Hand-over after the visit to the outdoor mail-order house

They want a 10x50 hand-held binocular: two telescopes that fold to suit the eyes and focus together. Their buyers are birdwatchers and coastal walkers, who carry it all day in rain and spray. They will take 20,000 a year and need our factory cost at or below 90 euros.

**Seeing**
- Ten times magnification within 5%, with a clear 50 mm aperture.
- At least 80 m of view at 1,000 m.
- Focus from the horizon to 5 m with one finger, in two turns at most. Folding must not disturb it.
- A correction of at least 2.5 dioptres each way between the eyes. That control must survive being forced with 1 N m.

**Fitting people**
- Their customers' eyes are 58 to 68 mm apart. The setting must hold when the binocular is picked up by one half.
- Spectacle wearers need 12 mm between the eye and the lowered eyecup. For everyone else the cups must rise at least 5 mm and stay up when pressed to the brow.

**Carrying**
- It goes into their existing case, 200 x 155 x 80 mm inside, eyecups down, whether folded or open.
- No more than 1,050 g without strap.
- Their strap has 10 mm webbing. One end may be snatched backwards, along the barrel, with 100 N.
- Their tripod adapter has a 1/4-20 UNC screw that enters 6 mm. Fitting or removing it must not change how stiffly the binocular folds.

**Weather**
- It must survive 30 minutes under 1 m of water and must not fog inside when it comes from a cold car into a warm room.

How we build it, and with whom, is open.

## Design

**Fifty millimetres of glass in a 155 mm case**

I start with the light. An objective system of 201 mm focal length and a 20.5 mm eyepiece give 201/20.5 = 9.8x. A field stop of 17.8 mm passes 17.8/201 = 0.0886 rad, or 89 m at 1,000 m.

The image needs erecting, and the case decides how. A Porro pair with 19 mm faces steps the axis 19 mm sideways and 19 mm up. Folded to 58 mm eye spacing, with fronts of 57.6 mm, that is 58 + 38 + 57.6 = 154 mm wide, which just goes in; opened to 68 mm it is 164, which doesn't. I take a Schmidt-Pechan roof pair. It keeps the axis straight and folds an 88 mm glass path into 23 mm of length. Its price is a mirror coating and a phase coating.

**Focusing without pumping water**

I could move the eyepieces. Focusing at 5 m would take 201²/5,000 = 8 mm of travel, and through a 28 mm seal that displaces about 5,000 mm³ per eye. A small lens moving inside each barrel needs only a 4 mm rod through the wall: 12.6 mm² x 6.5 mm = 82 mm³. I choose the inner lens. The cost aim makes it a single plano-concave lens, not a cemented group.

The finger turns a wheel on the hinge axis, behind the hinge. Its brass spindle has a two-start thread of 4 mm lead, so 6.5 mm of travel takes 1.6 turns. The thread drives a slider, which a pin keeps from turning. Two stainless arms reach into a ring groove in the slider. Because the groove is concentric with the hinge, folding slides the arms round it and leaves focus alone. Each arm moves a rod, and the rod's head carries the lens carrier.

A spring round each rod takes up the play. With 0.5 mm wire and 7.5 coils its rate is about 0.7 N/mm; squeezed from 20 mm to 13 and then 6.5 mm, it gives 5 to 9.5 N. The two springs can turn the spindle back with at most 19 x 4/2π = 12 N mm. A 35 N wave washer on the spindle's collar should give 35 to 60 N mm of drag, an estimate still to be tested, so the wheel stays put.

**One short hinge**

Two bridges would leave room for fingers, but they need a second set of bearings in line with the first. I use one bridge, 18 mm long. Its axis sits 12 mm above the optical axes, so closing from 76 to 57.8 mm takes 52 degrees. With the axis level it would take 81.

A brass sleeve is pressed into the right barrel's knuckle. The left barrel's fork runs on it, 13.5 mm over all with 0.02 mm of play. Play alone would let the barrels tilt by 0.02/13.5, about 5 minutes of arc, so I don't rely on it. A disc spring presses the fork against a bronze washer with 440 N and holds it square. Two faces at 7.3 and 8.1 mm mean radius, with friction of 0.1 to 0.15, give 0.7 to 1 N m. Half the binocular hanging from the hinge needs 0.44 kg x 9.81 x 0.04 m = 0.17 N m.

The tripod thread is cut in the sleeve, not in the tension nut, and a keyed washer keeps folding torque off the nut. An adapter therefore can't change the setting. A screw-in cap covers the socket.

**The fronts set the narrowest eye spacing**

The brief asks for 58 mm between the eyes, so no front may be wider than that. A separate objective cell could be screwed to and fro to set infinity, but it makes each front 61.8 mm across, and the barrels would meet at 61.9 mm. I seat both lenses straight in the casting. An O-ring round the outer one would need a 53.5 mm groove; with 1.6 mm of metal and 1.2 mm of rubber a side that still makes 59.1 mm. So the outer lens is held and sealed by its bond alone, without O-ring or retaining ring: 52 + 2 x (1.6 + 1.2) = 57.6 mm. The barrel behind is no wider, and the two meet at 57.8 mm.

The price is a shim to be chosen for each barrel, from 0.1 to 1.1 mm, which sets infinity. What difference is left between the eyes goes into the left eyepiece before it is glued. Over 40 degrees the casting shrinks about 0.015 mm a side more than the glass, in a gap of 0.05 mm, so the bond has to stay soft.

**Eyepieces, cups and seals**

The right eyepiece cell climbs a four-start thread of 8 mm lead. A pin in a slot stops it at 60 degrees each way, which is 1.33 mm. One dioptre is 20.5²/1,000 = 0.42 mm, so the range is 3.2 dioptres. The left eyepiece uses the same pieces under a plain outer ring, with its drive ring glued after setting; that saves a second set of parts.

Each eyecup rises on four slanted tracks round fixed screw heads. At half height and at the top the track drops back into a notch, so the brow seats the cup instead of winding it down.

The outer lens is closed by its bond; O-rings close the rod, the eyepiece cell and the eye lens. The eyepiece cell's 1 mm cord sits in a 0.825 mm gap, a 17.5% squeeze. Sealant closes the fixed threads, and the barrels are filled with nitrogen against fog. Hinge and focus drive stay outside the seals, in grease.

**Making 20,000**

Milling a barrel with its bridge from solid would start from about 1.7 kg of aluminium. I die-cast it in A380 and machine only the seats, threads and hinge. Zinc casts well too, but a 2 mm wall, 50 mm across and 147 mm long, is 46 cm³ and would gain about 180 g per barrel. That breaks the mass limit.

Eyepiece cells, field stops, housings and rings are turned from 6061 and anodised black, with lens seats cut in one chucking. Sleeve, spindle, slider and rods are turned brass. Prism cages are moulded in glass-filled PBT, eyecup sleeves in acetal, and the wheel, its cap and the linkage covers in ABS; all need draft and a harmless place for the gate. Armour, grip and eyecup covers are moulded EPDM, thin enough to strip off their cores. Arms, shims and flat washers are stamped. I buy lenses, prisms, O-rings, screws, dowels, and the disc and wave springs.

**Putting it together**

The sleeve joins the barrels, and the nut sets the fold. Spindle, slider and guide pin follow, then arms, lens carriers and linkage covers. Objectives go in from the front, still dry, prism cages and eyepieces from behind, then the wheel. A collimator shows which shim each barrel needs; with that in place the outer lens is bonded.

With the barrels still bare, three screws shift each prism cage up to 0.6 mm. The pair inverts the image about its own axis, so the image moves 1.2 mm, and the line of sight 1.2/201 rad, or 20 minutes of arc. Slow epoxy then fixes the cage. Gas filling, armour, scale ring, eyecups and caps come last.

**Against the brief**

- Magnification and aperture: met, 9.8x and 50 mm.
- View: met, 89 m.
- Focus: 1.6 turns, met. The washer's drag alone takes up to 60/16.2 = 3.7 N at the wheel's rim; whether one finger manages the whole is to be tested. The near point is an estimated 3.8 m, to be tested. Folding leaves focus alone by layout, met.
- Correction: met, 3.2 dioptres. Forcing it with 1 N m puts about 71 N on the pin where it meets the slot's inner edge; to be tested for denting.
- Eye spacing: it opens to 76 mm, met, and closes to 57.8 as drawn. Whether cast stops and paint keep within the 0.2 mm to spare isn't shown; their tolerances have to be worked out.
- Holding the fold: 0.7 N m worked out against 0.17 needed; to be tested.
- Spectacles: an estimated 14 mm behind the lowered cup, to be tested.
- Eyecups: met, about 6 mm up when seated in the top notch. The notch's hold under the brow is to be tested.
- Case: met. Open it is 178 x 134 x 58 mm; folded, the hinge stands up and makes it 72 mm high.
- Mass: met by calculation, 888 g.
- Strap: the slot takes the webbing. 100 N at 63 mm from the hinge puts about 600 N on each prong and some 30 MPa of direct stress in the front one, which it pulls on, against a yield near 160. The right knuckle already carries its press fit, so its combined stress has to be worked out and the whole path tested.
- Tripod: met, 8.5 mm of thread, independent of the fold's setting.
- Water and fog: to be tested, and with them the bond of the outer lenses. So is salt spray on the hinge, where brass sits in aluminium.
- Cost: not costed; parts and assembly have to be priced against the 90 euros before tooling starts. Cast barrels, the single focus lens and the shared eyepiece serve it.

Two weak spots stay open. At the near point, rays from the lens rim focus an estimated 1.5 mm short, so close images soften with a wide pupil. A ray trace at 5 m has to show whether the lens curves must change. The focus drive has no overload clutch; the slider's stops take whatever the hand gives. At 0.5 N m that is up to 0.5 x 2π/0.004 = 785 N on the wheel's ABS hub, whose 1.8 mm web under the screw must be proved by calculation or thickened. The outer lenses, the wheel cap and the pins are glued, which makes repair harder.

design.py (build123d, millimetres) builds the pieces and their assembly, and ends with product, the parts list, where each made piece names the folder of its shop programs. Its other words: bodies: what moves as one, the first standing still; joins: how the copies of a body hold; joints: a tree, each at 0 in the pose drawn; holds_by: the pair that keeps a setting, or hand, or load; lifted: off the floor for this move; stops: copies that meet at the end of a range; loops: pins that close a linkage; couples: gears, screws, belts and cables; followers: pushed along until they touch; springs: their two ends; order: each copy with the way it comes from, and how far; show: about six seconds of the product at work; along: threaded on before the wire is fixed; pushed: stays until it is moved on; yearly: how many are made in a year; spec: the ratings, loads, sizes and flows of such a product; lead: screwed in along its way. Part 1 of 2:

FILE: design.py
"""10x50 roof-prism binocular with internal centre focus."""
from functools import cache
from math import atan2, ceil, cos, degrees, hypot, radians, sin, sqrt, tan

from build123d import *

# Names with X_ are stations along the optical axes, from the front of the armour.
# Turned pieces are lists of steps from the front: (diameter, length), then the chamfer and its angle at the front, if these are special.
# Grooves are (diameter, start, width), threads (diameter, pitch).


def sag(radius, d):
    """Depth of a lens face of that radius across the diameter d."""
    return radius - sqrt(radius**2 - d**2 / 4)


def slope(angle):
    return tan(radians(angle))


EDGE, FINE_EDGE = 0.3, 0.2  # broken edges of turned pieces
PLAY, MOULDED_PLAY = 0.05, 0.25  # running fits of turned and of moulded pieces
LEAD_IN = 20  # cones that seals and press fits enter by
DRAFT, CORE_DRAFT, MOULD_DRAFT = 1, 1.5, 0.6
ROOT = 0.6  # inside corners of mouldings
STOCK = 0.4  # left on cast faces that are machined
SEAL_GROOVE = 1.3  # for 1 mm cord

# Armour and barrels
WAIST = [(1.5, 28.8, 1.2), (12, 28.8, 1.2), (26, 28.7, 1.2), (42, 28, 1.7), (58, 26.8, 1.7), (74, 25, 1.7), (90, 23.2, 1.7), (106, 22.4, 1.7), (122, 22.2, 1.7)]  # station, radius, rubber
(_, FRONT_R, FRONT_SKIN), (_, REAR_R, SKIN) = WAIST[0], WAIST[-1]
ARMOUR_LINE, BARREL_LINE = [(x, r) for x, r, skin in WAIST], [(x, r - skin) for x, r, skin in WAIST]
X_BARREL, X_BARREL_END, X_ROUNDING, X_ARMOUR_END = 3, 150, 147, 152.2
LIP_R, REAR_LIP_R = (25.9, 25.2), 19.9
X_SCOOP, SCOOP_DEPTH, SCOOP_ANGLES = (106, 118, 120), 0.6, (68, 92)
X_BADGE, BADGE, BADGE_CORNER, BADGE_SEAT, BADGE_LEAN = 31, (28, 8, 0.8), 1, 27.8, 2
X_LUG, LUG_THICK, LUG_OUT, LUG_BASE, LUG_TIP = 138.8, 3.4, 26.4, 19, 13.5
STRAP_SLOT, STRAP_AT = (2.2, 11), 23.4  # for 10 mm webbing
WINDOW_GAP, WINDOW_TOP, WINDOW_CORNER = 0.4, 19, 6
SEAM = 0.8  # the armour is slit behind its window, to go round the bridge
NOSE_THREAD, LENS_BORE, GUIDE_D, DIAPHRAGM_D = (37, 0.75), 52, 42, 22
X_LENS_SEAT, X_GUIDE, X_GUIDE_END, X_GLAND, X_DIAPHRAGM, X_CAGE, X_CHAMBER = 24.6, 60, 78, 84, 106.5, 109, 117
BARREL_FRONT_BORE = [(LENS_BORE, X_LENS_SEAT - X_BARREL), (GUIDE_D, X_GUIDE_END - X_LENS_SEAT, 0), (GUIDE_D - 1, X_GLAND - X_GUIDE_END, 0)]
BARREL_REAR_BORE = [(34, X_CHAMBER - X_CAGE, 0), (NOSE_THREAD[0] - NOSE_THREAD[1], 25.5, 0), (NOSE_THREAD[0], 7.5, 0)]
BAFFLES = [(36, 23.8), (36, 23.4), (42, 23.2), (42, 22.8), (48, 22.6), (48, 22.2), (54, 22), (54, 21.6), (X_GUIDE, 21.4), (X_GUIDE, 20.7)]  # matt black steps against glare
FRONT_CORE = [(X_BARREL, 25.7), (X_LENS_SEAT - STOCK, 25.3), (X_LENS_SEAT - STOCK, 24.2), *BAFFLES, (X_GUIDE_END, 20.3), (92, 19), (X_DIAPHRAGM, 18.2)]
REAR_CORE = [(X_CAGE + STOCK, 16.5), (X_CHAMBER, 16.7), (X_CHAMBER + 1, 17.2), (X_BARREL_END + STOCK, 17.8)]

# Hinge: the sleeve is pressed into the right barrel's knuckle, and the left barrel's fork runs on it, in grease, to either side
HALF_SPAN, RISE, FOLD = 38, 12, 52  # eye spacing 76 open, 57.8 shut, where the armours all but touch
REACH, DROOP = hypot(HALF_SPAN, RISE), degrees(atan2(RISE, HALF_SPAN))
X_BRIDGE, X_BRIDGE_END, SHROUD_R, WEB_TOP = 91.3, 109.3, 16.5, 14.5
KNUCKLE_R, RECESS_R, KNUCKLE, PRONG, PRONG_GAP = 9, 9.2, 6.5, 3.2, 0.3
HINGE_BORES, HINGE_PLAY, HINGE_PRESS = (11, 12, 14), 0.02, 0.03  # front prong, knuckle, rear prong; the prongs run at H7/g6
CORING, CORING_ANGLES = (12.8, 2.8, 11), (112, 160)  # radius, width and depth of the hollow in each shroud
WASHER, WASHER_BORE = 0.5, HINGE_BORES[2] + 0.2
KEYED_WASHER, KEY_FLATS, KEY_LONG, KEY_CORNER = 0.8, 9.6, 1, 2.8  # flats on the sleeve keep the hinge's torque off spring and nut
KEY_HOLE = (KEY_FLATS + 0.1, HINGE_BORES[0] + 0.1)
DISC_BORE, DISC_THICK, DISC_FREE, DISC_FITTED = 9.2, 0.7, 1.2, 0.9  # DIN 2093 B18; 440 N as fitted, so 0.7 to 1 N m of friction
TRIPOD, TRIPOD_CORE, TENSION_THREAD = (6.35, 1.27), 5.1, (9, 0.5)  # tripod socket 1/4-20 UNC, in the sleeve
TENSION_NUT, SPANNER_D, SPANNER_R = 2, 2, 6.7
TENSION_OUT, TENSION_BORE = [(2 * KNUCKLE_R, TENSION_NUT, 0.1)], [(TENSION_THREAD[0], TENSION_NUT, 0.1)]
X_FORK = X_BRIDGE + TENSION_NUT + DISC_FITTED + KEYED_WASHER
X_KNUCKLE = X_FORK + PRONG + PRONG_GAP
X_FORK_END = X_KNUCKLE + KNUCKLE + PRONG_GAP + PRONG
X_HINGE_CAP, X_SLEEVE = 87.5, 90.9  # cap or tripod adapter seats on the sleeve's nose, clear of the nut
HINGE_CAP_OUT, HINGE_CAP_DISH = [(26.4, 2.8, 2.4), (26.4, 0.6), (TRIPOD[0], 7.5, 0.8)], (20, 0.5)
HINGE_CAP_RELIEF = (4.7, X_SLEEVE - X_HINGE_CAP, 2)
NOSE, NOSE_THREADED, HEAD_D, JOURNAL_D, RING_THREAD = 3.4, 2.5, 20.5, 6, (13, 0.5)
SLEEVE_OUT = [(TENSION_THREAD[0], NOSE), (HINGE_BORES[0] - HINGE_PLAY, X_KNUCKLE - X_SLEEVE - NOSE, FINE_EDGE), (HINGE_BORES[1] + HINGE_PRESS, KNUCKLE, 0.15, LEAD_IN),
              (HINGE_BORES[2] - HINGE_PLAY, PRONG_GAP + PRONG + WASHER, 0.1), (2 * KNUCKLE_R, 0.6, 0.1), (HEAD_D, 5.9)]
SLEEVE_BORE = [(TRIPOD[0], 8.5), (TRIPOD_CORE, 1.1, 0), (JOURNAL_D, 10.2), (RING_THREAD[0] - RING_THREAD[1], 1.2, 0), (RING_THREAD[0], 3.6, 0.1)]

# Focus drive, packed with damping grease
TRAVEL, LEAD = 6.5, 4  # 1.6 turns, from 4 dioptres past infinity to 3.8 m
HELIX_PITCH, HELIX_ANGLE, BACKLASH = 2, 30, 0.08  # trapezoidal threads, each as (crest, pitch line, root) diameters
SPINDLE_HELIX, SLIDER_HELIX = (10, 9, 7.5), (8, 9, 10.5)  # Tr10x4 P2
X_SPINDLE, X_WAVE, X_SLIDER = 101, 110.7, 115.5
COLLAR_D, COLLAR, WAVE_D, WAVE_BORE, WAVE_FREE, WAVE_FITTED = 12, 1.2, 11.8, 7, 0.8, 0.6  # 35 N on the collar, so 35 to 60 N mm at the wheel
X_SPINDLE_RING = X_WAVE + WAVE_FITTED + COLLAR
SPINDLE_RING_OUT, SPINDLE_RING_BORE = [(RING_THREAD[0], 2.8)], [(SPINDLE_HELIX[0] + 0.2, 2.8, 0.1)]
WHEEL_SEAT_D, WHEEL_SEAT, WHEEL_FLAT = 7, 7, 2.7
SPINDLE_OUT = [(JOURNAL_D - PLAY, X_WAVE + WAVE_FITTED - X_SPINDLE), (COLLAR_D, COLLAR, 0.1), (SPINDLE_HELIX[0], 16, 0.7), (WHEEL_SEAT_D - PLAY, WHEEL_SEAT)]
SPINDLE_RELIEF, SPINDLE_HOLE = (7.3, X_SPINDLE_RING - X_SPINDLE, 3), (3, 0.5, 7)  # the hole's thread, pitch and depth
ARM_THICK, ARM_WIDE, ARM_BEND, ARM_HOLE, ARM_CORNER = 1.2, 5, 1.2, 2.1, 0.6
ARM_LEG_R, ARM_TIP_R = 12.9, 7  # from the hinge axis
SLIDER_LONG = 6.5
SLIDER_OUT, SLIDER_BORE, SLIDER_GROOVE = [(HEAD_D, SLIDER_LONG)], [(SLIDER_HELIX[0], SLIDER_LONG)], (13, 1.5, ARM_THICK + PLAY)
PIN_D, PIN_SEAT, GUIDE_PIN_R, GUIDE_PIN_LONG, GUIDE_PIN_IN = 2, 2.02, 8.3, 16, 4  # the pins are set with retaining compound
X_FOCUS, CARRIER_WALL, CARRIER_LONG, CARRIER_DISC = 68, 0.8, 10.5, 3
X_SPRING = X_FOCUS + CARRIER_DISC
X_CARRIER = X_SPRING - CARRIER_LONG
SPRING_WIRE, SPRING_D, SPRING_COILS, SPRING_FREE = 0.5, 5.4, 7.5, 20  # 5 to 10 N, which keep rod, arm, slider and thread on one flank
ROD_R, ROD_D, ROD_HEAD, X_ARM, ROD_THREAD, ROD_SLOT = 17.6, 4, (5, 2), 95, (2, 0.4), (1, 1)
X_ROD, ROD_AT = X_FOCUS - ROD_HEAD[1], (ROD_R * cos(radians(DROOP)), ROD_R * sin(radians(DROOP)))
ROD_OUT = [ROD_HEAD, (ROD_D - PLAY, X_ARM - X_FOCUS, FINE_EDGE), (ROD_THREAD[0], 3.6)]
ROD_GROOVES = [(2.35, X_GLAND + 1.5 - X_ROD, SEAL_GROOVE), (1.5, X_ARM - X_ROD, 1)]
CARRIER_HOLES = [(ROD_D + 0.1, 0), (2, 120), (2, 240)]  # diameter and angle: one for the rod, two to let the gas by
GLAND_D, GLAND_MOUTH, X_POCKET, X_POCKET_END = 7.4, 4.7, 94.5, 106
POCKET_IN, POCKET_TOP, POCKET_R, LEG_SLOT_IN, FLAT_IN = 14.1, 11.5, 11.4, 24.8, 12
COVER_WALL, COVER_R, COVER_GAP = 1.4, 20.6, 0.05

# Focus wheel
X_WHEEL, X_GRIP, X_WHEEL_CAP, X_WHEEL_END = 109.6, 110.8, 133, 146.5
GRIP_R, WHEEL_R, WHEEL_RIM_R, WHEEL_CAP_R = 16.2, 14.8, 15.8, (16, 15.7)
GRIP_GROUPS, GRIP_STEP, GRIP_GROOVE_R = 15, 5, 0.4  # three grooves a group
GRIP_SEAM = 0.6  # between grip and cap; it takes the vestige of the cap's gate
WHEEL_WALL, WHEEL_WEB, HUB_D, SPIGOT_R, SPIGOT_LONG = 1.2, 1.8, 12.6, 13.8, 4
X_HUB = X_SLIDER + SLIDER_LONG + TRAVEL
X_HUB_END = X_HUB + WHEEL_SEAT + WHEEL_WEB

# Optics: objective with focus lens f 201, eyepiece f 20.5, so 9.8x; field stop 17.8, so 5.1 degrees; eye relief 17.2
APERTURE, OBJECTIVE_D, FOCUS_D, FOCUS_CLEAR, EYE_D, EYE_CLEAR, FIELD_D = 50, LENS_BORE, 28, 27, 23, 21, 17.8
GLASS_PLAY, SEAL_RECESS = 0.1, 0.8
X_DOUBLET, DOUBLET_THICK, DOUBLET_R = 5.7, 12, 78  # BK7 8.5 and SF5 3.5, cemented at R155
X_SINGLET, SINGLET_THICK, SINGLET_R = 19, 5, 168  # BK7
FOCUS_THICK, FOCUS_R = 2, 92  # F2
CARRIER_PLAY = 0.08  # it moves the image 10 minutes of arc at most
CARRIER_OUT = [(GUIDE_D - CARRIER_PLAY, CARRIER_LONG)]
CARRIER_BORE = [(GUIDE_D - 2 * CARRIER_WALL, CARRIER_LONG - CARRIER_DISC, 0.1), (FOCUS_D, FOCUS_THICK), (FOCUS_CLEAR, CARRIER_DISC - FOCUS_THICK, 0.1)]
PRISM, PRISM_WIDE, PRISM_ROUND, AIR_GAP = 19, 20, 34, 0.1  # Schmidt-Pechan pair, glass path 88
PRISM_LONG = PRISM * (1 + sqrt(2)) / 2
MASK, MASK_HOLE, MASK_CORNER = (19.8, 32.4), (17.6, 30.2), 2  # it frames the whole face: the beam is reflected near one end and crosses near the other
X_FIELD_LENS, FIELD_LENS_THICK, FIELD_LENS_R = 162, 4.5, 50  # SK16
X_EYE_LENS, EYE_LENS_THICK, EYE_LENS_R = 167, 8, 21  # SK16 7 and SF4 1, cemented at R26; 3 under the rim of the cup

# Objective: both lenses sit in the barrel, on a shim of 0.1 to 1.1 that sets infinity; the doublet is bonded in
SHIM, SHIM_BORE = 0.6, 48
SPACER_OUT, SPACER_BORE = [(OBJECTIVE_D - GLASS_PLAY, 3.2, FINE_EDGE)], [(APERTURE, 3.2, FINE_EDGE)]
NOTCH_WIDE, NOTCH_DEEP = 2, 1  # for the ring spanner

# Prism cage
CAGE_R, CAGE_LAND, CAGE_FOOT, CHEEK, BOND_GAP = 16.4, 1, 4, (1.6, 13, 21), 0.08
CAGE_FLAT = CAGE_R - 0.6  # for the gate, whose vestige stays inside the round of the foot
CAGE_BED = (12.2, 15.4, 0.15)  # radii and depth of the bed of slow epoxy that fixes the foot where the screws have set it
COLLIMATOR, COLLIMATOR_LONG, PLUG_LONG, COLLIMATOR_TIP_R, COLLIMATOR_TIP_D = (2.5, 0.45), 5, 3, 15.2, 1.9
X_COLLIMATOR = X_CAGE + CAGE_LAND + CAGE_R - COLLIMATOR_TIP_R + COLLIMATOR_TIP_D / 2
COLLIMATOR_ANGLES, PLUG_ANGLE = (90, 210, 330), 270

# Eyepieces
X_HOUSING, HOUSING_D, EYE_CELL_D = 139, 33, 28
DIOPTRE_LEAD, DIOPTRE_TURN = 8, 60  # 1.33 mm or 3.2 dioptres each way
EYE_CELL_HELIX, HOUSING_HELIX = (30, 29.3, 28.4), (28.6, 29.3, 30.2)  # four starts
HOUSING_OUT = [(35.5, 4), (NOSE_THREAD[0], 7, 0.5), (39.6, 2.4), (HOUSING_D - PLAY, 22.1)]
HOUSING_BORE, HOUSING_RELIEF = [(HOUSING_HELIX[0], 11.2), (EYE_CELL_D, 24.3)], (30.6, 7, 3.5)
HOUSING_GROOVES, HOUSING_FLATS = [(35.9, 9, 2), (31.6, 33, SEAL_GROOVE)], 38  # spanner flats on the flange
X_DIOPTRE_PIN, DIOPTRE_PIN_LONG, DIOPTRE_PIN_TIP, PIN_SLOT = 157, 5, 13.2, PIN_D + 0.1
SLOT_FLOOR = EYE_CELL_D / 2 * cos(radians(DIOPTRE_TURN)) - PIN_D / 2 * sin(radians(DIOPTRE_TURN))
X_EYE_CELL, STOP_THREAD, KEYWAY_LONG, KEYWAY_FLOOR = 140, (24, 0.5), 6, 12.9
EYE_CELL_OUT = [(EYE_CELL_HELIX[0], 5, 1.05), (EYE_CELL_D - PLAY, 31.6)]
EYE_CELL_BORE = [(STOP_THREAD[0], 9), (23.5, 1), (EYE_D, 25), (22.2, SEAL_RECESS, 0.1), (19.5, 0.8, 0.1)]
EYE_CELL_GROOVE = (26.35, 12.2, SEAL_GROOVE)
STOP_OUT, STOP_BORE = [(STOP_THREAD[0], 6.5, 0.55), (EYE_D - GLASS_PLAY, 14.8, FINE_EDGE)], [(FIELD_D, 1.6), (EYE_CLEAR, 19.7, FINE_EDGE)]
RIM_SAG = sag(FIELD_LENS_R, EYE_CLEAR + 2 * FINE_EDGE)
X_STOP, X_EYE_SPACER = X_FIELD_LENS + RIM_SAG - STOP_OUT[0][1] - STOP_OUT[1][1], X_FIELD_LENS + FIELD_LENS_THICK - RIM_SAG
EYE_SPACER = round(X_EYE_LENS + sag(EYE_LENS_R, EYE_CLEAR + 2 * FINE_EDGE) - X_EYE_SPACER, 2)
EYE_SPACER_OUT, EYE_SPACER_BORE = [(EYE_D - GLASS_PLAY, EYE_SPACER, FINE_EDGE)], [(EYE_CLEAR, EYE_SPACER, FINE_EDGE)]

# Rings and eyecups: the dioptre ring is bonded on its drive ring after the optics are set, with its middle tick at the index
X_RING, RING_D, RING_LONG, DRIVE_RING_D = 152.45, 40.6, 7, 37
RING_OUT, RING_BORE = [(RING_D, RING_LONG)], [(DRIVE_RING_D, RING_LONG)]
DRIVE_RING_OUT, DRIVE_RING_BORE = [(DRIVE_RING_D - PLAY, RING_LONG)], [(HOUSING_D, RING_LONG)]
FLUTE_D, FLUTE_DEEP, FLUTE_LONG, FLUTE_ANGLES = 3, 0.5, 4.5, range(15, 196, 10)
TICK_D, TICK_DEEP, TICK_LONG, TICK_ANGLES = 1, 0.3, 2.5, range(213, 328, 19)  # one a dioptre
X_CUP, CUP_LONG, CUP_R, CUP_ROUND, CUP_MOUTH_R = 159.7, 18.3, (20.2, 19.7), (5.5, 16), 14.4
CUP_LIFT, CUP_TWIST, X_CUP_SCREW, CUP_SCREW, CUP_SCREW_ANGLES = 7.5, 60, 170, (1.6, 0.35), (30, 120, 210, 300)  # four tracks, one for each slide of the mould
DETENT_TWISTS, DETENT_LEAD, DETENT_DROP = (CUP_TWIST / 2, CUP_TWIST), 6, 0.5  # half way up and at the top, the flank that bears the brow drops back into a notch
CUP_SLEEVE_LONG, CUP_SLEEVE_R, CUP_BORE_R, TRACK_WIDE, TRACK_R, CUP_STRETCH = 15, 18.3, (HOUSING_D - PLAY + MOULDED_PLAY) / 2, 3.4, 17.35, 0.4
CUP_END_R, CUP_LEAD_IN = CUP_BORE_R + CUP_SLEEVE_LONG / 2 * slope(MOULD_DRAFT), 0.3  # both mouths of the sleeve open so far, to ride up on the O-ring
CUP_HALF_BORE = [(CUP_END_R + CUP_LEAD_IN, 0), (CUP_END_R, CUP_LEAD_IN / slope(LEAD_IN)), (CUP_BORE_R, CUP_SLEEVE_LONG / 2)]
CUP_KEY, CUP_KEY_AT, CUP_KEY_FLOOR = (2.5, 6), 12.5, 17.5  # pockets in the sleeve for the cover's bosses
GATE_POCKET_R, GATE_POCKET_DEEP, GATE_POCKET_ARC = 16.2, 0.6, 20  # room in the cover for the sleeve's gate, whichever way it goes on

LEFT, RIGHT = 1, -1  # the way to the hinge, along y
KNUCKLES = {LEFT: (X_FORK, X_FORK_END, HINGE_BORES[0], HINGE_BORES[2]), RIGHT: (X_KNUCKLE, X_KNUCKLE + KNUCKLE, HINGE_BORES[1], HINGE_BORES[1])}  # front and rear face, and the bore at each


def length(steps):
    return sum(step[1] for step in steps)


def outline(steps, inside=False):
    """The (diameter, z) corners of a row of steps, each outside corner chamfered."""
    points, z, way = [], 0, -1 if inside else 1
    for k, (d, long, *own) in enumerate(steps):
        edge, angle = (*own, *(EDGE, 45)[len(own):])
        front, rear = (min(edge, max(0, way * (d - steps[n][0]) / 2)) if 0 <= n < len(steps) else edge for n in (k - 1, k + 1))
        points += [(d - 2 * way * front, z), (d, z + front / slope(angle)), (d, z + long - rear), (d - 2 * way * rear, z + long)]
        z += long
    return list(dict.fromkeys((round(d, 4), round(z, 4)) for d, z in points))


def spin(points, axis=Axis.Z, mode=Mode.ADD):
    """Revolves a polygon of (x, z) points; a third number rounds that corner."""
    with BuildSketch(Plane.XZ) as section:
        Polygon(*[point[:2] for point in points], align=None)
        for x, z, radius in (point for point in points if len(point) == 3):
            fillet(section.vertices().sort_by_distance((x, z))[0], radius)
    revolve(section.sketch.faces(), axis, mode=mode)


def turn(out, bore=None, grooves=()):
    """A stepped round body along z with its bore and grooves."""
    inner = outline(bore, True) if bore else [(0, 0), (0, length(out))]
    spin([(d / 2, z) for d, z in outline(out) + inner[::-1]])
    for d, z, wide in grooves:
        spin([(d / 2, z), (d, z), (d, z + wide), (d / 2, z + wide)], mode=Mode.SUBTRACT)


def tapped(d, pitch, deep, z):
    """A blind thread in the rear end, drilled three pitches deeper."""
    r, floor = (d - pitch) / 2, deep + 3 * pitch
    points = [(0, 0), (d / 2, 0), (d / 2, deep), (r, deep), (r, floor), (0, floor + r * slope(31))]
    spin([(x, z - h) for x, h in points], mode=Mode.SUBTRACT)


def helix_tip(helix):
    """Width of a trapezoidal thread's groove at its root."""
    return HELIX_PITCH / 2 + BACKLASH / 2 - abs(helix[2] - helix[1]) * slope(HELIX_ANGLE / 2)


def helix_phase(helix, station):
    """Where a groove crosses +x in a piece that starts at this station, so that screw and nut mesh."""
    return ((helix[2] > helix[0]) * HELIX_PITCH / 2 - station) % HELIX_PITCH

def cut_helix(helix, lead, station, z0, z1):
    """Cuts every start of a right-handed trapezoidal thread from z0 to z1."""
    root, tip = helix[2] / 2, helix_tip(helix) / 2
    mouth = helix[0] / 2 + (0.1 if helix[0] > helix[2] else -0.1)
    wide = tip + abs(mouth - root) * slope(HELIX_ANGLE / 2)
    with BuildPart(mode=Mode.PRIVATE) as groove:
        with BuildSketch(Plane.XZ):
            Polygon((root, -tip), (mouth, -wide), (mouth, wide), (root, tip), align=None)
        sweep(path=Edge.make_helix(lead, lead, root), is_frenet=True)
    with BuildPart(mode=Mode.PRIVATE) as zone:
        post(2 * root + 4, z1 - z0, (0, 0, z0))
    first = ceil((z0 - lead - HELIX_PITCH) / HELIX_PITCH) - 1
    for k in range(first, ceil(z1 / HELIX_PITCH) + 1):
        part = Pos(0, 0, helix_phase(helix, station) + k * HELIX_PITCH) * groove.part & zone.part
        if part:
            add(part, mode=Mode.SUBTRACT)


def post(d, long, at=(0, 0, 0), mode=Mode.ADD):
    with Locations(at):
        Cylinder(d / 2, long, align=(Align.CENTER, Align.CENTER, Align.MIN), mode=mode)


def radial(angle, r, z):
    """A place on a round piece, its own z pointing outward."""
    return Rot(Z=angle) * Pos(r, 0, z) * Rot(Y=90)


def across(x, y=0, z=0):
    """A place at the station x, its own z pointing to the eye."""
    return Plane((x, y, z), x_dir=(0, 1, 0), z_dir=(1, 0, 0)).location


def notches(d):
    with Locations(*[(way * d / 2, 0, 0) for way in (1, -1)]):
        Box(d / 3, NOTCH_WIDE, 2 * NOTCH_DEEP, mode=Mode.SUBTRACT)


def flats(af, z, long):
    with Locations((0, 0, z)), PolarLocations(af / 2, 2):
        Box(af, af, long, align=(Align.MIN, Align.CENTER, Align.MIN), mode=Mode.SUBTRACT)


def wedge(x0, x1, z, draft):
    """All that lies between two stations, which close in by the draft above the height z."""
    lean = 40 * slope(draft)
    with BuildPart(mode=Mode.PRIVATE) as part:
        with BuildSketch(Plane.XZ):
            Polygon((x0 - lean, z - 40), (x1 + lean, z - 40), (x1 - lean, z + 40), (x0 + lean, z + 40), align=None)
        extrude(amount=60, both=True)
    return part.part


def pocket_section(inner, gap=0):
    """The room for the focus arm, open downward and slanted on the hinge side."""
    wall = lambda z: HALF_SPAN - (POCKET_R + gap) / cos(radians(DROOP)) + (RISE - z) * slope(DROOP)
    low = -REAR_R
    return [(inner + gap, POCKET_TOP), (inner + gap - (POCKET_TOP - low) * slope(DRAFT), low), (wall(low), low), (wall(POCKET_TOP), POCKET_TOP)]


def arm_pocket():
    """The pocket in the bridge, and the slot that the arm leaves it by."""
    with BuildPart(mode=Mode.PRIVATE) as part:
        with BuildSketch(Plane.YZ):
            Polygon(*pocket_section(POCKET_IN), align=None)
        extrude(amount=X_BARREL_END)
        add(wedge(X_POCKET, X_POCKET_END, POCKET_TOP, CORE_DRAFT), mode=Mode.INTERSECT)
        fillet(part.faces().sort_by(Axis.Z)[-1].edges().sort_by(Axis.Y)[:3], 0.8)
        with BuildSketch(Plane.YZ.offset(X_POCKET_END - 1)):
            Polygon(*pocket_section(LEG_SLOT_IN), align=None)
        extrude(amount=X_BRIDGE_END - X_POCKET_END + 2)
    return part.part


def fork_gap():
    """The room between the prongs of the left barrel, which a third slide forms."""
    with BuildPart(mode=Mode.PRIVATE) as part:
        with BuildSketch(across(X_FORK, HALF_SPAN, RISE)):
            Circle(RECESS_R)
            Rectangle(SHROUD_R, 2 * RECESS_R, align=(Align.MIN, Align.CENTER))
        extrude(amount=X_FORK_END - X_FORK)
        add(wedge(X_FORK + PRONG, X_FORK_END - PRONG, RECESS_R - HALF_SPAN, CORE_DRAFT), rotation=(90, 0, 0), mode=Mode.INTERSECT)
    return part.part


@cache
def barrel_cores(side):
    """What the slides of the die leave hollow, for a barrel with its hinge toward +y."""
    x_front, x_rear, *bores = KNUCKLES[side]
    gap = [fork_gap()] if side == LEFT else []

    def hinge_core(x, x_mouth, bore):
        for r, x_end, taper in ((RECESS_R, x_mouth, -CORE_DRAFT), (bore / 2 - 0.3, X_KNUCKLE + KNUCKLE / 2, CORE_DRAFT)):
            with BuildSketch(across(x, HALF_SPAN, RISE)) as round_face:
                Circle(r)
            extrude(round_face.sketch, x_end - x, taper=taper)
        for room in gap:
            add(room, mode=Mode.SUBTRACT)

    with BuildPart() as front:
        spin([(X_BARREL, 0), *FRONT_CORE, (X_DIAPHRAGM, 0)], Axis.X)
        with BuildSketch(Plane.XY):
            Polygon((X_BRIDGE + 1, FLAT_IN + 0.4), (X_CAGE, FLAT_IN), (X_CAGE, 30), (X_BRIDGE - 1, 30), align=None)
        extrude(amount=30, both=True, mode=Mode.SUBTRACT)
        with BuildSketch(across(X_GLAND, *ROD_AT) * Rot(Z=DROOP)):
            with Locations((GLAND_D / 2, 0)):
                SlotCenterToCenter(GLAND_D, GLAND_D)
        extrude(amount=X_POCKET - X_GLAND, taper=-CORE_DRAFT, mode=Mode.SUBTRACT)
        for r, deep, taper in ((ROD_D / 2 - 0.25, X_POCKET - X_GLAND - 2, CORE_DRAFT), (GLAND_MOUTH / 2, 2, LEAD_IN)):
            with BuildSketch(across(X_GLAND, *ROD_AT)):
                Circle(r)
            extrude(amount=deep, taper=taper)
        hinge_core(x_front, X_BRIDGE, bores[0])
    with BuildPart() as rear:
        spin([(X_DIAPHRAGM, 0), (X_DIAPHRAGM, DIAPHRAGM_D / 2), (REAR_CORE[0][0], DIAPHRAGM_D / 2 + 0.2), *REAR_CORE, (X_BARREL_END + STOCK, 0)], Axis.X)
        hinge_core(x_rear + STOCK, X_BRIDGE_END, bores[1])
        with BuildSketch(across(X_BRIDGE_END - CORING[2], HALF_SPAN, RISE)):
            SlotArc(Edge.make_circle(CORING[0], start_angle=CORING_ANGLES[0], end_angle=CORING_ANGLES[1]), CORING[1])
        extrude(amount=CORING[2], taper=-CORE_DRAFT)
        with BuildSketch(across(X_LUG - LUG_THICK / 2, -STRAP_AT)):
            RectangleRounded(*STRAP_SLOT, 0.9)
        extrude(amount=LUG_THICK, taper=-CORE_DRAFT)
    return front.part, rear.part, *gap


@cache
def barrel_outside(side):
    """What the two halves of the die enclose, for a barrel with its hinge toward +y."""
    x_front, x_rear = KNUCKLES[side][:2]
    foot = (HALF_SPAN - RISE * slope(FOLD / 2), 0)  # the shoulders meet here when shut
    with BuildPart() as bridge:
        front, rear, edge = X_BRIDGE + 0.3, X_BRIDGE_END - 0.3, 0.7
        with BuildSketch(Plane.XY.offset(RISE)):
            Polygon(*[(x, HALF_SPAN + r) for x, r in ((front - 1, 0), (front - 1, SHROUD_R - edge - 1), (front + edge, SHROUD_R), (rear - edge, SHROUD_R), (rear + 1, SHROUD_R - edge - 1), (rear + 1, 0))], align=None)
        revolve(axis=Axis((0, HALF_SPAN, RISE), (1, 0, 0)))
        Box(X_BARREL_END, HALF_SPAN, WEB_TOP, align=Align.MIN)
        with BuildSketch(Plane.YZ):
            seam = [(HALF_SPAN, RISE + RECESS_R), (HALF_SPAN - SHROUD_R * slope(DRAFT), RISE + RECESS_R + SHROUD_R)]
            Polygon((FLAT_IN, 0), foot, (HALF_SPAN, RISE), *seam, (FLAT_IN, seam[1][1]), align=None)
        extrude(amount=X_BARREL_END, mode=Mode.INTERSECT)
        add(wedge(X_BRIDGE, X_BRIDGE_END, 0, DRAFT), mode=Mode.INTERSECT)
    with BuildPart() as lug:
        with BuildSketch(Plane.YZ) as loop:
            Polygon((-LUG_OUT, -LUG_TIP / 2), (-17, -LUG_BASE / 2), (-17, LUG_BASE / 2), (-LUG_OUT, LUG_TIP / 2), (-LUG_OUT - 0.3, 0), align=None)
            fillet(loop.vertices().filter_by_position(Axis.X, -LUG_OUT - 0.1, -LUG_OUT + 0.1), 1.5)
        extrude(amount=X_BARREL_END)
        half = wedge(X_LUG - LUG_THICK / 2, X_LUG + LUG_THICK / 2, 0, CORE_DRAFT)
        add(half, mode=Mode.INTERSECT)
        add(half, rotation=(180, 0, 0), mode=Mode.INTERSECT)
    with BuildPart() as part:
        with BuildSketch(Plane.XZ):
            with BuildLine():
                side_line = Spline(*BARREL_LINE, tangents=[(1, 0), (1, 0)])
                Polyline(side_line @ 1, (X_BARREL_END + STOCK, REAR_R - SKIN), (X_BARREL_END + STOCK, 0), (WAIST[0][0], 0), side_line @ 0)
            make_face()
            Rectangle(2 * X_BARREL, 80, mode=Mode.SUBTRACT)
        revolve(axis=Axis.X)
        add([bridge.part, lug.part])
        post(2 * KNUCKLE_R, x_rear + STOCK - x_front, across(x_front, HALF_SPAN, RISE))
        add(arm_pocket(), mode=Mode.SUBTRACT)
    return part.part


def handed(shape, side):
    return shape if side == LEFT else shape.mirror(Plane.XZ)


def barrel(side):
    x_front, x_rear, front_bore, rear_bore = KNUCKLES[side]
    with BuildPart() as part:
        add(barrel_outside(side))
        for core in barrel_cores(side):
            add(core, mode=Mode.SUBTRACT)
        split(bisect_by=Plane.YZ.offset(X_BARREL_END), keep=Keep.BOTTOM)
        for x, bore in ((X_BARREL, BARREL_FRONT_BORE), (X_CAGE, BARREL_REAR_BORE)):
            spin([(x, 0), *((x + z, d / 2) for d, z in outline(bore, True)), (x + length(bore), 0)], Axis.X, Mode.SUBTRACT)
        for d, x in ((front_bore, x_front), (rear_bore, X_KNUCKLE + KNUCKLE), (2 * RECESS_R, x_rear)):  # reamed in line and spot-faced
            post(d, X_BRIDGE_END - x, across(x, HALF_SPAN, RISE), Mode.SUBTRACT)
        post(ROD_D, X_ARM - X_GLAND, across(X_GLAND, *ROD_AT), Mode.SUBTRACT)
        for angle in (*COLLIMATOR_ANGLES, PLUG_ANGLE):
            post(COLLIMATOR[0], 8, across(X_COLLIMATOR) * radial(angle, COLLIMATOR_TIP_R, 0), Mode.SUBTRACT)
    return handed(part.part, side)


def make_left_barrel():
    return barrel(LEFT)


def make_right_barrel():
    return barrel(RIGHT)


BADGE_PLACE = Pos(X_BADGE, 0, BADGE_SEAT) * Rot(Y=BADGE_LEAN)


@cache
def armour_room():
    """The room for the barrel, with the openings of both lips."""
    with BuildPart() as part:
        with BuildSketch(Plane.XZ):
            with BuildLine():
                side_line = Spline(*BARREL_LINE, tangents=[(1, 0), (1, 0)])
                Polyline(side_line @ 1, (X_BARREL_END, REAR_R - SKIN), (X_BARREL_END, REAR_LIP_R), (X_ARMOUR_END, REAR_LIP_R), (X_ARMOUR_END, 0), (WAIST[0][0], 0), side_line @ 0)
            make_face()
            Rectangle(2 * X_BARREL, 80, mode=Mode.SUBTRACT)
            Polygon((0, 0), (X_BARREL, 0), (X_BARREL, LIP_R[1]), (0, LIP_R[0]), align=None)
        revolve(axis=Axis.X)
    return part.part


def armour_outside(side):
    """The armour as a solid, with its windows toward +y and -y."""
    nose, x0, x1 = WAIST[0][0], X_BRIDGE - WINDOW_GAP, X_BRIDGE_END + WINDOW_GAP
    with BuildPart() as part:
        with BuildSketch(Plane.XZ):
            with BuildLine():
                side_line = Spline(*ARMOUR_LINE, tangents=[(1, 0), (1, 0)])
                straight = Line(side_line @ 1, (X_ROUNDING, REAR_R))
                tail = TangentArc(straight @ 1, (X_ARMOUR_END, REAR_R - SKIN + 0.2), tangent=(1, 0))
                Polyline(tail @ 1, (X_ARMOUR_END, 0), (0, 0), (0, FRONT_R - nose))
                TangentArc((0, FRONT_R - nose), side_line @ 0, tangent=(0, 1))
            make_face()
        revolve(axis=Axis.X)
        with BuildSketch(Plane.XZ.offset(-FRONT_R)):
            Polygon((x0, 0), (x1, 0), (x1, WEB_TOP + WINDOW_GAP), (x1 - WINDOW_CORNER, WINDOW_TOP), (x0 + WINDOW_CORNER, WINDOW_TOP), (x0, WEB_TOP + WINDOW_GAP), align=None)
        extrude(amount=FRONT_R - 4, dir=(0, -1, 0), mode=Mode.SUBTRACT)
        with Locations((X_BRIDGE_END, 0, 0)):
            Box(X_ARMOUR_END, FRONT_R, SEAM, align=Align.MIN, mode=Mode.SUBTRACT)
        with Locations((X_LUG, -REAR_R, 0)):
            Box(LUG_THICK + 3 * WINDOW_GAP, 12, LUG_BASE, mode=Mode.SUBTRACT)
        with BuildSketch(Plane.XY.rotated((SCOOP_ANGLES[0], 0, 0))):
            Polygon((X_SCOOP[0], REAR_R + 0.3), (X_SCOOP[1], REAR_R - SCOOP_DEPTH), (X_SCOOP[2], REAR_R + 0.3), align=None)
        revolve(axis=Axis.X, revolution_arc=SCOOP_ANGLES[1] - SCOOP_ANGLES[0], mode=Mode.SUBTRACT)
        if side == RIGHT:
            with BuildSketch(BADGE_PLACE):
                RectangleRounded(BADGE[0] + WINDOW_GAP, BADGE[1] + WINDOW_GAP, BADGE_CORNER)
            extrude(amount=3, mode=Mode.SUBTRACT)
            with Locations((X_ROUNDING, 0, -REAR_R)):  # index of the dioptre scale
                Box(2 * TICK_LONG, TICK_D, 2 * TICK_DEEP, mode=Mode.SUBTRACT)
    return part.part


def armour(side):
    with BuildPart() as part:
        add(armour_outside(side))
        add(armour_room(), mode=Mode.SUBTRACT)
    return handed(part.part, side)


def make_left_armour():
    return armour(LEFT)


def make_right_armour():
    return armour(RIGHT)


def make_badge():
    with BuildPart() as part:
        with BuildSketch():
            RectangleRounded(*BADGE[:2], BADGE_CORNER)
        extrude(amount=BADGE[2])
    return part.part


def make_linkage_cover():
    half = (X_POCKET_END - X_POCKET) / 2 - COVER_GAP
    with BuildPart() as part:
        with BuildSketch(Plane.YZ) as section:
            Circle(COVER_R)
            Rectangle(HALF_SPAN, REAR_R, align=Align.MIN)
            Circle(COVER_R - COVER_WALL, mode=Mode.SUBTRACT)
            with Locations((0, COVER_WALL)):
                Rectangle(HALF_SPAN, REAR_R, align=Align.MIN, mode=Mode.SUBTRACT)
            Polygon(*pocket_section(POCKET_IN, COVER_GAP), align=None, mode=Mode.INTERSECT)
            fillet(section.vertices().sort_by_distance((COVER_R, 0))[0], ROOT)
        extrude(amount=2 * half, both=True)
        add(wedge(-half, half, POCKET_TOP, CORE_DRAFT), mode=Mode.INTERSECT)
    return part.part


def make_hinge_sleeve():
    with BuildPart() as part:
        turn(SLEEVE_OUT, SLEEVE_BORE)
        flats(KEY_FLATS, NOSE, KEY_LONG)
        post(PIN_SEAT, GUIDE_PIN_IN, (0, GUIDE_PIN_R, length(SLEEVE_OUT) - GUIDE_PIN_IN), Mode.SUBTRACT)
    return part.part


def make_friction_washer():
    with BuildPart() as part:
        with BuildSketch():
            Circle(KNUCKLE_R)
            Circle(WASHER_BORE / 2, mode=Mode.SUBTRACT)
        extrude(amount=WASHER)
    return part.part


def make_keyed_washer():
    with BuildPart() as part:
        with BuildSketch():
            Circle(KNUCKLE_R)
            RectangleRounded(*KEY_HOLE, KEY_CORNER, mode=Mode.SUBTRACT)
        extrude(amount=KEYED_WASHER)
    return part.part


def make_tension_nut():
    with BuildPart() as part:
        turn(TENSION_OUT, TENSION_BORE)
        for way in (1, -1):
            post(SPANNER_D, TENSION_NUT, (way * SPANNER_R, 0, 0), Mode.SUBTRACT)
    return part.part


def make_hinge_cap():
    with BuildPart() as part:
        turn(HINGE_CAP_OUT, grooves=[HINGE_CAP_RELIEF])
        post(*HINGE_CAP_DISH, mode=Mode.SUBTRACT)
    return part.part


def make_spindle():
    end = length(SPINDLE_OUT)
    with BuildPart() as part:
        turn(SPINDLE_OUT, grooves=[SPINDLE_RELIEF])
        cut_helix(SPINDLE_HELIX, LEAD, X_SPINDLE, SPINDLE_RELIEF[1] + 1, end - WHEEL_SEAT + 1)
        tapped(*SPINDLE_HOLE, end)
        flats(2 * WHEEL_FLAT, end - WHEEL_SEAT, WHEEL_SEAT)
    return part.part


def make_spindle_ring():
    """It is screwed down on the spindle's collar until the wheel turns with the right drag."""
    with BuildPart() as part:
        turn(SPINDLE_RING_OUT, SPINDLE_RING_BORE)
        notches(RING_THREAD[0])
    return part.part


def make_slider():
    with BuildPart() as part:
        turn(SLIDER_OUT, SLIDER_BORE, [SLIDER_GROOVE])
        cut_helix(SLIDER_HELIX, LEAD, X_SLIDER, -1, SLIDER_LONG + 1)
        post(PIN_SLOT, SLIDER_LONG, (0, GUIDE_PIN_R, 0), Mode.SUBTRACT)
    return part.part


ARM_EYE, ARM_RISE, ARM_TONGUE = REACH - ROD_R - ARM_LEG_R, X_SLIDER + SLIDER_GROOVE[1] - X_ARM, ARM_LEG_R - ARM_TIP_R


def make_focus_arm():
    """A cranked strip: its eye on the rod, its tongue in the slider's groove."""
    t = ARM_THICK
    with BuildPart() as part:
        with BuildSketch(Plane.XZ) as strip:
            Polygon((0, 0), (ARM_EYE + t, 0), (ARM_EYE + t, ARM_RISE), (ARM_EYE + ARM_TONGUE, ARM_RISE), (ARM_EYE + ARM_TONGUE, ARM_RISE + t),
                    (ARM_EYE, ARM_RISE + t), (ARM_EYE, t), (0, t), align=None)
            for corner, radius in (((ARM_EYE + t, 0), ARM_BEND + t), ((ARM_EYE, t), ARM_BEND), ((ARM_EYE + t, ARM_RISE), ARM_BEND), ((ARM_EYE, ARM_RISE + t), ARM_BEND + t)):
                fillet(strip.vertices().sort_by_distance(corner)[0], radius)
        extrude(amount=ARM_WIDE / 2, both=True)
        fillet(part.faces().sort_by(Axis.X)[-1].edges().filter_by(Axis.Z), ARM_CORNER)
        post(ARM_WIDE, t)
        post(ARM_HOLE, t, mode=Mode.SUBTRACT)
    return part.part

def make_focus_rod():
    """It goes in with carrier and spring, and a screwdriver runs it into the nut on the arm."""
    with BuildPart() as part:
        turn(ROD_OUT, grooves=ROD_GROOVES)
        Box(2 * ROD_D, ROD_SLOT[0], 2 * ROD_SLOT[1], mode=Mode.SUBTRACT)
    return part.part


def make_focus_spring():
    with BuildPart() as part:
        turn([(SPRING_D, X_GLAND - X_SPRING, 0)], [(SPRING_D - 2 * SPRING_WIRE, X_GLAND - X_SPRING, 0)])
    return part.part


def make_focus_carrier():
    """A skirted disc that slides in grease in the barrel's bore. The spring holds it against the head of the rod."""
    with BuildPart() as part:
        turn(CARRIER_OUT, CARRIER_BORE)
        for d, angle in CARRIER_HOLES:
            post(d, CARRIER_DISC, Rot(Z=angle) * Pos(ROD_R, 0, CARRIER_LONG - CARRIER_DISC), Mode.SUBTRACT)
    return part.part


def make_focus_wheel():
    rim, end, lean = X_GRIP - X_WHEEL, X_WHEEL_CAP - X_WHEEL, slope(MOULD_DRAFT)
    inner, web, hub, hub_end = WHEEL_R - WHEEL_WALL, end - WHEEL_WEB, X_HUB - X_WHEEL, X_HUB_END - X_WHEEL
    with BuildPart() as part:
        spin([(inner, 0), (WHEEL_RIM_R, 0), (WHEEL_RIM_R, rim), (WHEEL_R, rim), (WHEEL_R - end * lean, end), (SPIGOT_R, end), (SPIGOT_R - SPIGOT_LONG * lean, end + SPIGOT_LONG),
              (SPIGOT_R - WHEEL_WALL, end + SPIGOT_LONG), (SPIGOT_R - WHEEL_WALL - 0.1, end, ROOT), (HUB_D / 2, end, ROOT), (HUB_D / 2 - 0.1, hub_end), (0, hub_end),
              (0, hub), (HUB_D / 2 - 0.1, hub), (HUB_D / 2, web, ROOT), (inner - web * lean, web, ROOT)])
        with BuildSketch(Plane.XY.offset(hub + WHEEL_SEAT)):
            Circle((WHEEL_SEAT_D - PLAY) / 2)
            Rectangle(2 * WHEEL_FLAT, WHEEL_SEAT_D, mode=Mode.INTERSECT)
        extrude(amount=-WHEEL_SEAT, taper=-MOULD_DRAFT, mode=Mode.SUBTRACT)
        post(3.3, hub_end, mode=Mode.SUBTRACT)
    return part.part


def make_wheel_grip():
    long = X_WHEEL_CAP - X_GRIP - GRIP_SEAM
    with BuildPart() as part:
        spin([(WHEEL_R, 0), (GRIP_R - 0.4, 0), (GRIP_R, 0.8), (GRIP_R, long - 0.1), (GRIP_R - 0.1, long), (WHEEL_R - long * slope(MOULD_DRAFT), long)])
        with BuildSketch():
            for k in (-1, 0, 1):
                with PolarLocations(GRIP_R, GRIP_GROUPS, 6 + k * GRIP_STEP):
                    Circle(GRIP_GROOVE_R)
        extrude(amount=long, mode=Mode.SUBTRACT)
    return part.part


def make_wheel_cap():
    long, inner = X_WHEEL_END - X_WHEEL_CAP, SPIGOT_R + 0.1
    floor = long - (WHEEL_CAP_R[0] - inner)
    with BuildPart() as part:
        spin([(inner, 0), (WHEEL_CAP_R[0], 0), (WHEEL_CAP_R[1], long, 1.2), (0, long), (0, floor), (inner - floor * slope(MOULD_DRAFT), floor, ROOT)])
    return part.part


def make_objective_shim():
    with BuildPart() as part:
        with BuildSketch():
            Circle((OBJECTIVE_D - GLASS_PLAY) / 2)
            Circle(SHIM_BORE / 2, mode=Mode.SUBTRACT)
        extrude(amount=SHIM)
    return part.part


def make_objective_spacer():
    with BuildPart() as part:
        turn(SPACER_OUT, SPACER_BORE)
    return part.part


def make_prism_cage():
    """A conical foot for the collimation screws, and two cheeks that the prisms are bonded between."""
    inner, outer, deep = CAGE_BED
    with BuildPart() as part:
        spin([(PRISM / 2 + 0.2, 0), (inner - deep, 0), (inner, deep), (outer, deep), (outer + deep, 0),
              (CAGE_R, 0), (CAGE_R, CAGE_LAND), (CAGE_R + CAGE_LAND - CAGE_FOOT, CAGE_FOOT), (PRISM / 2, CAGE_FOOT)])
        split(bisect_by=Plane.YZ.offset(CAGE_FLAT), keep=Keep.BOTTOM)
        with BuildSketch(Plane.XY.offset(CAGE_FOOT)):
            with PolarLocations((PRISM_WIDE + CHEEK[0]) / 2 + BOND_GAP, 2):
                Rectangle(*CHEEK[:2])
        extrude(amount=CHEEK[2], taper=MOULD_DRAFT)
    return part.part


def make_prism_mask():
    with BuildPart() as part:
        with BuildSketch():
            RectangleRounded(*MASK, MASK_CORNER)
            SlotOverall(MASK_HOLE[1], MASK_HOLE[0], rotation=90, mode=Mode.SUBTRACT)
        extrude(amount=AIR_GAP)
    return part.part


def make_eyepiece_housing():
    with BuildPart() as part:
        turn(HOUSING_OUT, HOUSING_BORE, HOUSING_GROOVES)
        post(HOUSING_RELIEF[0], HOUSING_RELIEF[2], (0, 0, HOUSING_RELIEF[1]), Mode.SUBTRACT)
        cut_helix(HOUSING_HELIX, DIOPTRE_LEAD, X_HOUSING, -1, HOUSING_RELIEF[1] + 1)
        with Locations((SLOT_FLOOR, 0, X_DIOPTRE_PIN - X_HOUSING)):
            Box(HOUSING_D, 2 * HOUSING_D, PIN_SLOT, align=(Align.MIN, Align.CENTER, Align.CENTER), mode=Mode.SUBTRACT)
        flats(HOUSING_FLATS, length(HOUSING_OUT[:2]), HOUSING_OUT[2][1])
        for angle in CUP_SCREW_ANGLES:
            post(CUP_SCREW[0], 5, radial(angle, EYE_CELL_D / 2 - 1, X_CUP_SCREW - X_HOUSING), Mode.SUBTRACT)
    return part.part


def make_eyepiece_cell():
    with BuildPart() as part:
        turn(EYE_CELL_OUT, EYE_CELL_BORE, [EYE_CELL_GROOVE])
        cut_helix(EYE_CELL_HELIX, DIOPTRE_LEAD, X_EYE_CELL, -1, EYE_CELL_OUT[0][1] + 1)
        with BuildSketch(radial(0, KEYWAY_FLOOR, X_DIOPTRE_PIN - X_EYE_CELL)):
            SlotOverall(KEYWAY_LONG, PIN_SLOT)
        extrude(amount=3, mode=Mode.SUBTRACT)
    return part.part


def make_eyepiece_spacer():
    with BuildPart() as part:
        turn(EYE_SPACER_OUT, EYE_SPACER_BORE)
    return part.part


def make_field_stop():
    with BuildPart() as part:
        turn(STOP_OUT, STOP_BORE)
        notches(STOP_THREAD[0])
    return part.part


def make_drive_ring():
    with BuildPart() as part:
        turn(DRIVE_RING_OUT, DRIVE_RING_BORE)
        post(PIN_SEAT, RING_D, radial(0, 0, X_DIOPTRE_PIN - X_RING), Mode.SUBTRACT)
    return part.part


def make_fixed_ring():
    with BuildPart() as part:
        turn(RING_OUT, RING_BORE)
    return part.part


def make_dioptre_ring():
    with BuildPart() as part:
        turn(RING_OUT, RING_BORE)
        for d, deep, long, angles in ((FLUTE_D, FLUTE_DEEP, FLUTE_LONG, FLUTE_ANGLES), (TICK_D, TICK_DEEP, TICK_LONG, TICK_ANGLES)):
            with BuildSketch():
                with PolarLocations((RING_D + d) / 2 - deep, len(angles), angles[0], angles.step * len(angles)):
                    Circle(d / 2)
            extrude(amount=long, mode=Mode.SUBTRACT)
    return part.part


TRACK_ANGLES = [angle - CUP_TWIST / 2 for angle in CUP_SCREW_ANGLES]


def make_eyecup_sleeve():
    """It turns on a greased O-ring."""
    at = lambda twist, back=0, drop=0: Vector(CUP_LIFT * (twist - back) / CUP_TWIST - drop, TRACK_R * sin(radians(CUP_TWIST / 2 - twist)))
    steps = [place for twist in DETENT_TWISTS for place in (at(twist - DETENT_LEAD), at(twist, DETENT_LEAD, DETENT_DROP))]
    with BuildPart() as part:
        spin([(CUP_SLEEVE_R, 0), (CUP_SLEEVE_R, CUP_SLEEVE_LONG - 0.5), (CUP_SLEEVE_R - 0.5, CUP_SLEEVE_LONG),
              *((r, CUP_SLEEVE_LONG - z) for r, z in CUP_HALF_BORE[:-1]), *CUP_HALF_BORE[::-1]])
        with BuildSketch(*[radial(angle, 10, X_CUP_SCREW - X_CUP) for angle in TRACK_ANGLES]):
            for a, b in ((at(0), at(CUP_TWIST)), *zip(steps, steps[1:])):
                SlotCenterPoint((a + b) / 2, b, TRACK_WIDE)
        extrude(amount=10, mode=Mode.SUBTRACT)
        with BuildSketch(*[radial(angle, CUP_KEY_FLOOR, CUP_KEY_AT) for angle in TRACK_ANGLES]):
            RectangleRounded(*CUP_KEY, ROOT)
        extrude(amount=2, mode=Mode.SUBTRACT)
    return part.part


def make_eyecup_cover():
    bore = CUP_SLEEVE_R - CUP_STRETCH
    with BuildPart() as part:
        with BuildSketch(Plane.XZ):
            with BuildLine():
                wall = Line((CUP_R[0], 0.3), (CUP_R[1], CUP_LONG - CUP_ROUND[0]))
                crown = TangentArc(wall @ 1, (CUP_ROUND[1], CUP_LONG), tangent=wall % 1)
                Polyline(crown @ 1, (CUP_MOUTH_R + 0.5, CUP_LONG), (CUP_MOUTH_R, CUP_LONG - 0.8), (CUP_MOUTH_R, CUP_SLEEVE_LONG), (bore - 0.4, CUP_SLEEVE_LONG),
                         (bore, CUP_SLEEVE_LONG - 0.4), (bore, 0), (CUP_R[0] - 0.3, 0), wall @ 0)
            make_face()
        revolve(axis=Axis.Z)
        with BuildSketch(*[radial(angle, CUP_KEY_FLOOR - CUP_STRETCH / 2, CUP_KEY_AT) for angle in TRACK_ANGLES]):
            RectangleRounded(*(size - MOULDED_PLAY for size in CUP_KEY), ROOT)
        extrude(amount=1)
        with BuildSketch(*[Plane.XZ.rotated((0, 0, angle - GATE_POCKET_ARC / 2)) for angle in TRACK_ANGLES]):
            with Locations((bore, CUP_SLEEVE_LONG)):
                Rectangle(bore - GATE_POCKET_R, 2 * GATE_POCKET_DEEP, align=(Align.MAX, Align.CENTER))
        revolve(axis=Axis.Z, revolution_arc=GATE_POCKET_ARC, mode=Mode.SUBTRACT)
    return part.part


# Bought parts
def lens(d, thick, front, rear=None):
    """A lens with its front vertex at the origin. A radius is positive if its centre lies toward the eye."""
    r = (d - GLASS_PLAY) / 2
    depth = lambda radius: sag(abs(radius), 2 * r) * (1 if radius > 0 else -1)
    with BuildPart() as part:
        with BuildSketch(Plane.XZ):
            with BuildLine():
                face = TangentArc((0, 0), (r, depth(front)), tangent=(1, 0))
                back = TangentArc((0, thick), (r, thick + depth(rear)), tangent=(1, 0)) if rear else Line((0, thick), (r, thick))
                Line(face @ 1, back @ 1)
                Line((0, 0), (0, thick))
            make_face()
        revolve(axis=Axis.Z)
    return part.part


def prism(roof):
    apex, heel = (PRISM / 2, 0), (PRISM / 2 - PRISM_LONG, PRISM_LONG)
    with BuildPart() as part:
        with BuildSketch(Plane.YZ):
            Polygon(*([apex, (PRISM, PRISM_LONG), heel] if roof else [apex, heel, (-PRISM * (0.5 + slope(22.5)), PRISM), (-PRISM / 2, 0)]), align=None)
        extrude(amount=PRISM_WIDE / 2, both=True)
        Cylinder(PRISM_ROUND / 2, 3 * PRISM, mode=Mode.INTERSECT)
        if roof:
            with Locations(Pos(0, *apex) * Rot(X=-22.5) * Rot(Z=-135)):
                Box(60, 60, 80, align=(Align.MIN, Align.MIN, Align.CENTER), mode=Mode.INTERSECT)
    return part.part


def o_ring(bore, cord):
    with BuildPart() as part:
        Torus((bore + cord) / 2, cord / 2)
    return part.part


def socket(af, deep, z):
    with BuildSketch(Plane.XY.offset(z)) as hexagon:
        RegularPolygon(af / 2, 6, major_radius=False)
    extrude(hexagon.sketch, -deep, mode=Mode.SUBTRACT)


def screw(d, long, head_d, head, af):
    with BuildPart() as part:
        post(head_d, head)
        post(d, long, (0, 0, -long))
        socket(af, head / 2, head)
    return part.part


def set_screw(long):
    r, tip = COLLIMATOR[0] / 2, COLLIMATOR_TIP_D / 2
    with BuildPart() as part:
        spin([(0, 0), (0, -long), (tip, -long), (r, r - tip - long), (r, 0)])
        socket(1.3, 1.5, 0)
    return part.part


def nut():
    with BuildPart() as part:
        with BuildSketch():
            RegularPolygon(2, 6, major_radius=False)
            Circle(ROD_THREAD[0] / 2, mode=Mode.SUBTRACT)
        extrude(amount=1.6)
    return part.part


def dowel(long):
    with BuildPart() as part:
        turn([(PIN_D, long, 0.2)])
    return part.part


def wave_washer():
    with BuildPart() as part:
        turn([(WAVE_D, WAVE_FREE, 0)], [(WAVE_BORE, WAVE_FREE, 0)])
    return part.part


def disc_spring():
    """At its free height."""
    bore, cone = DISC_BORE / 2, DISC_FREE - DISC_THICK
    with BuildPart() as part:
        spin([(bore, 0), (KNUCKLE_R, cone), (KNUCKLE_R, DISC_FREE), (bore, DISC_THICK)])
    return part.part
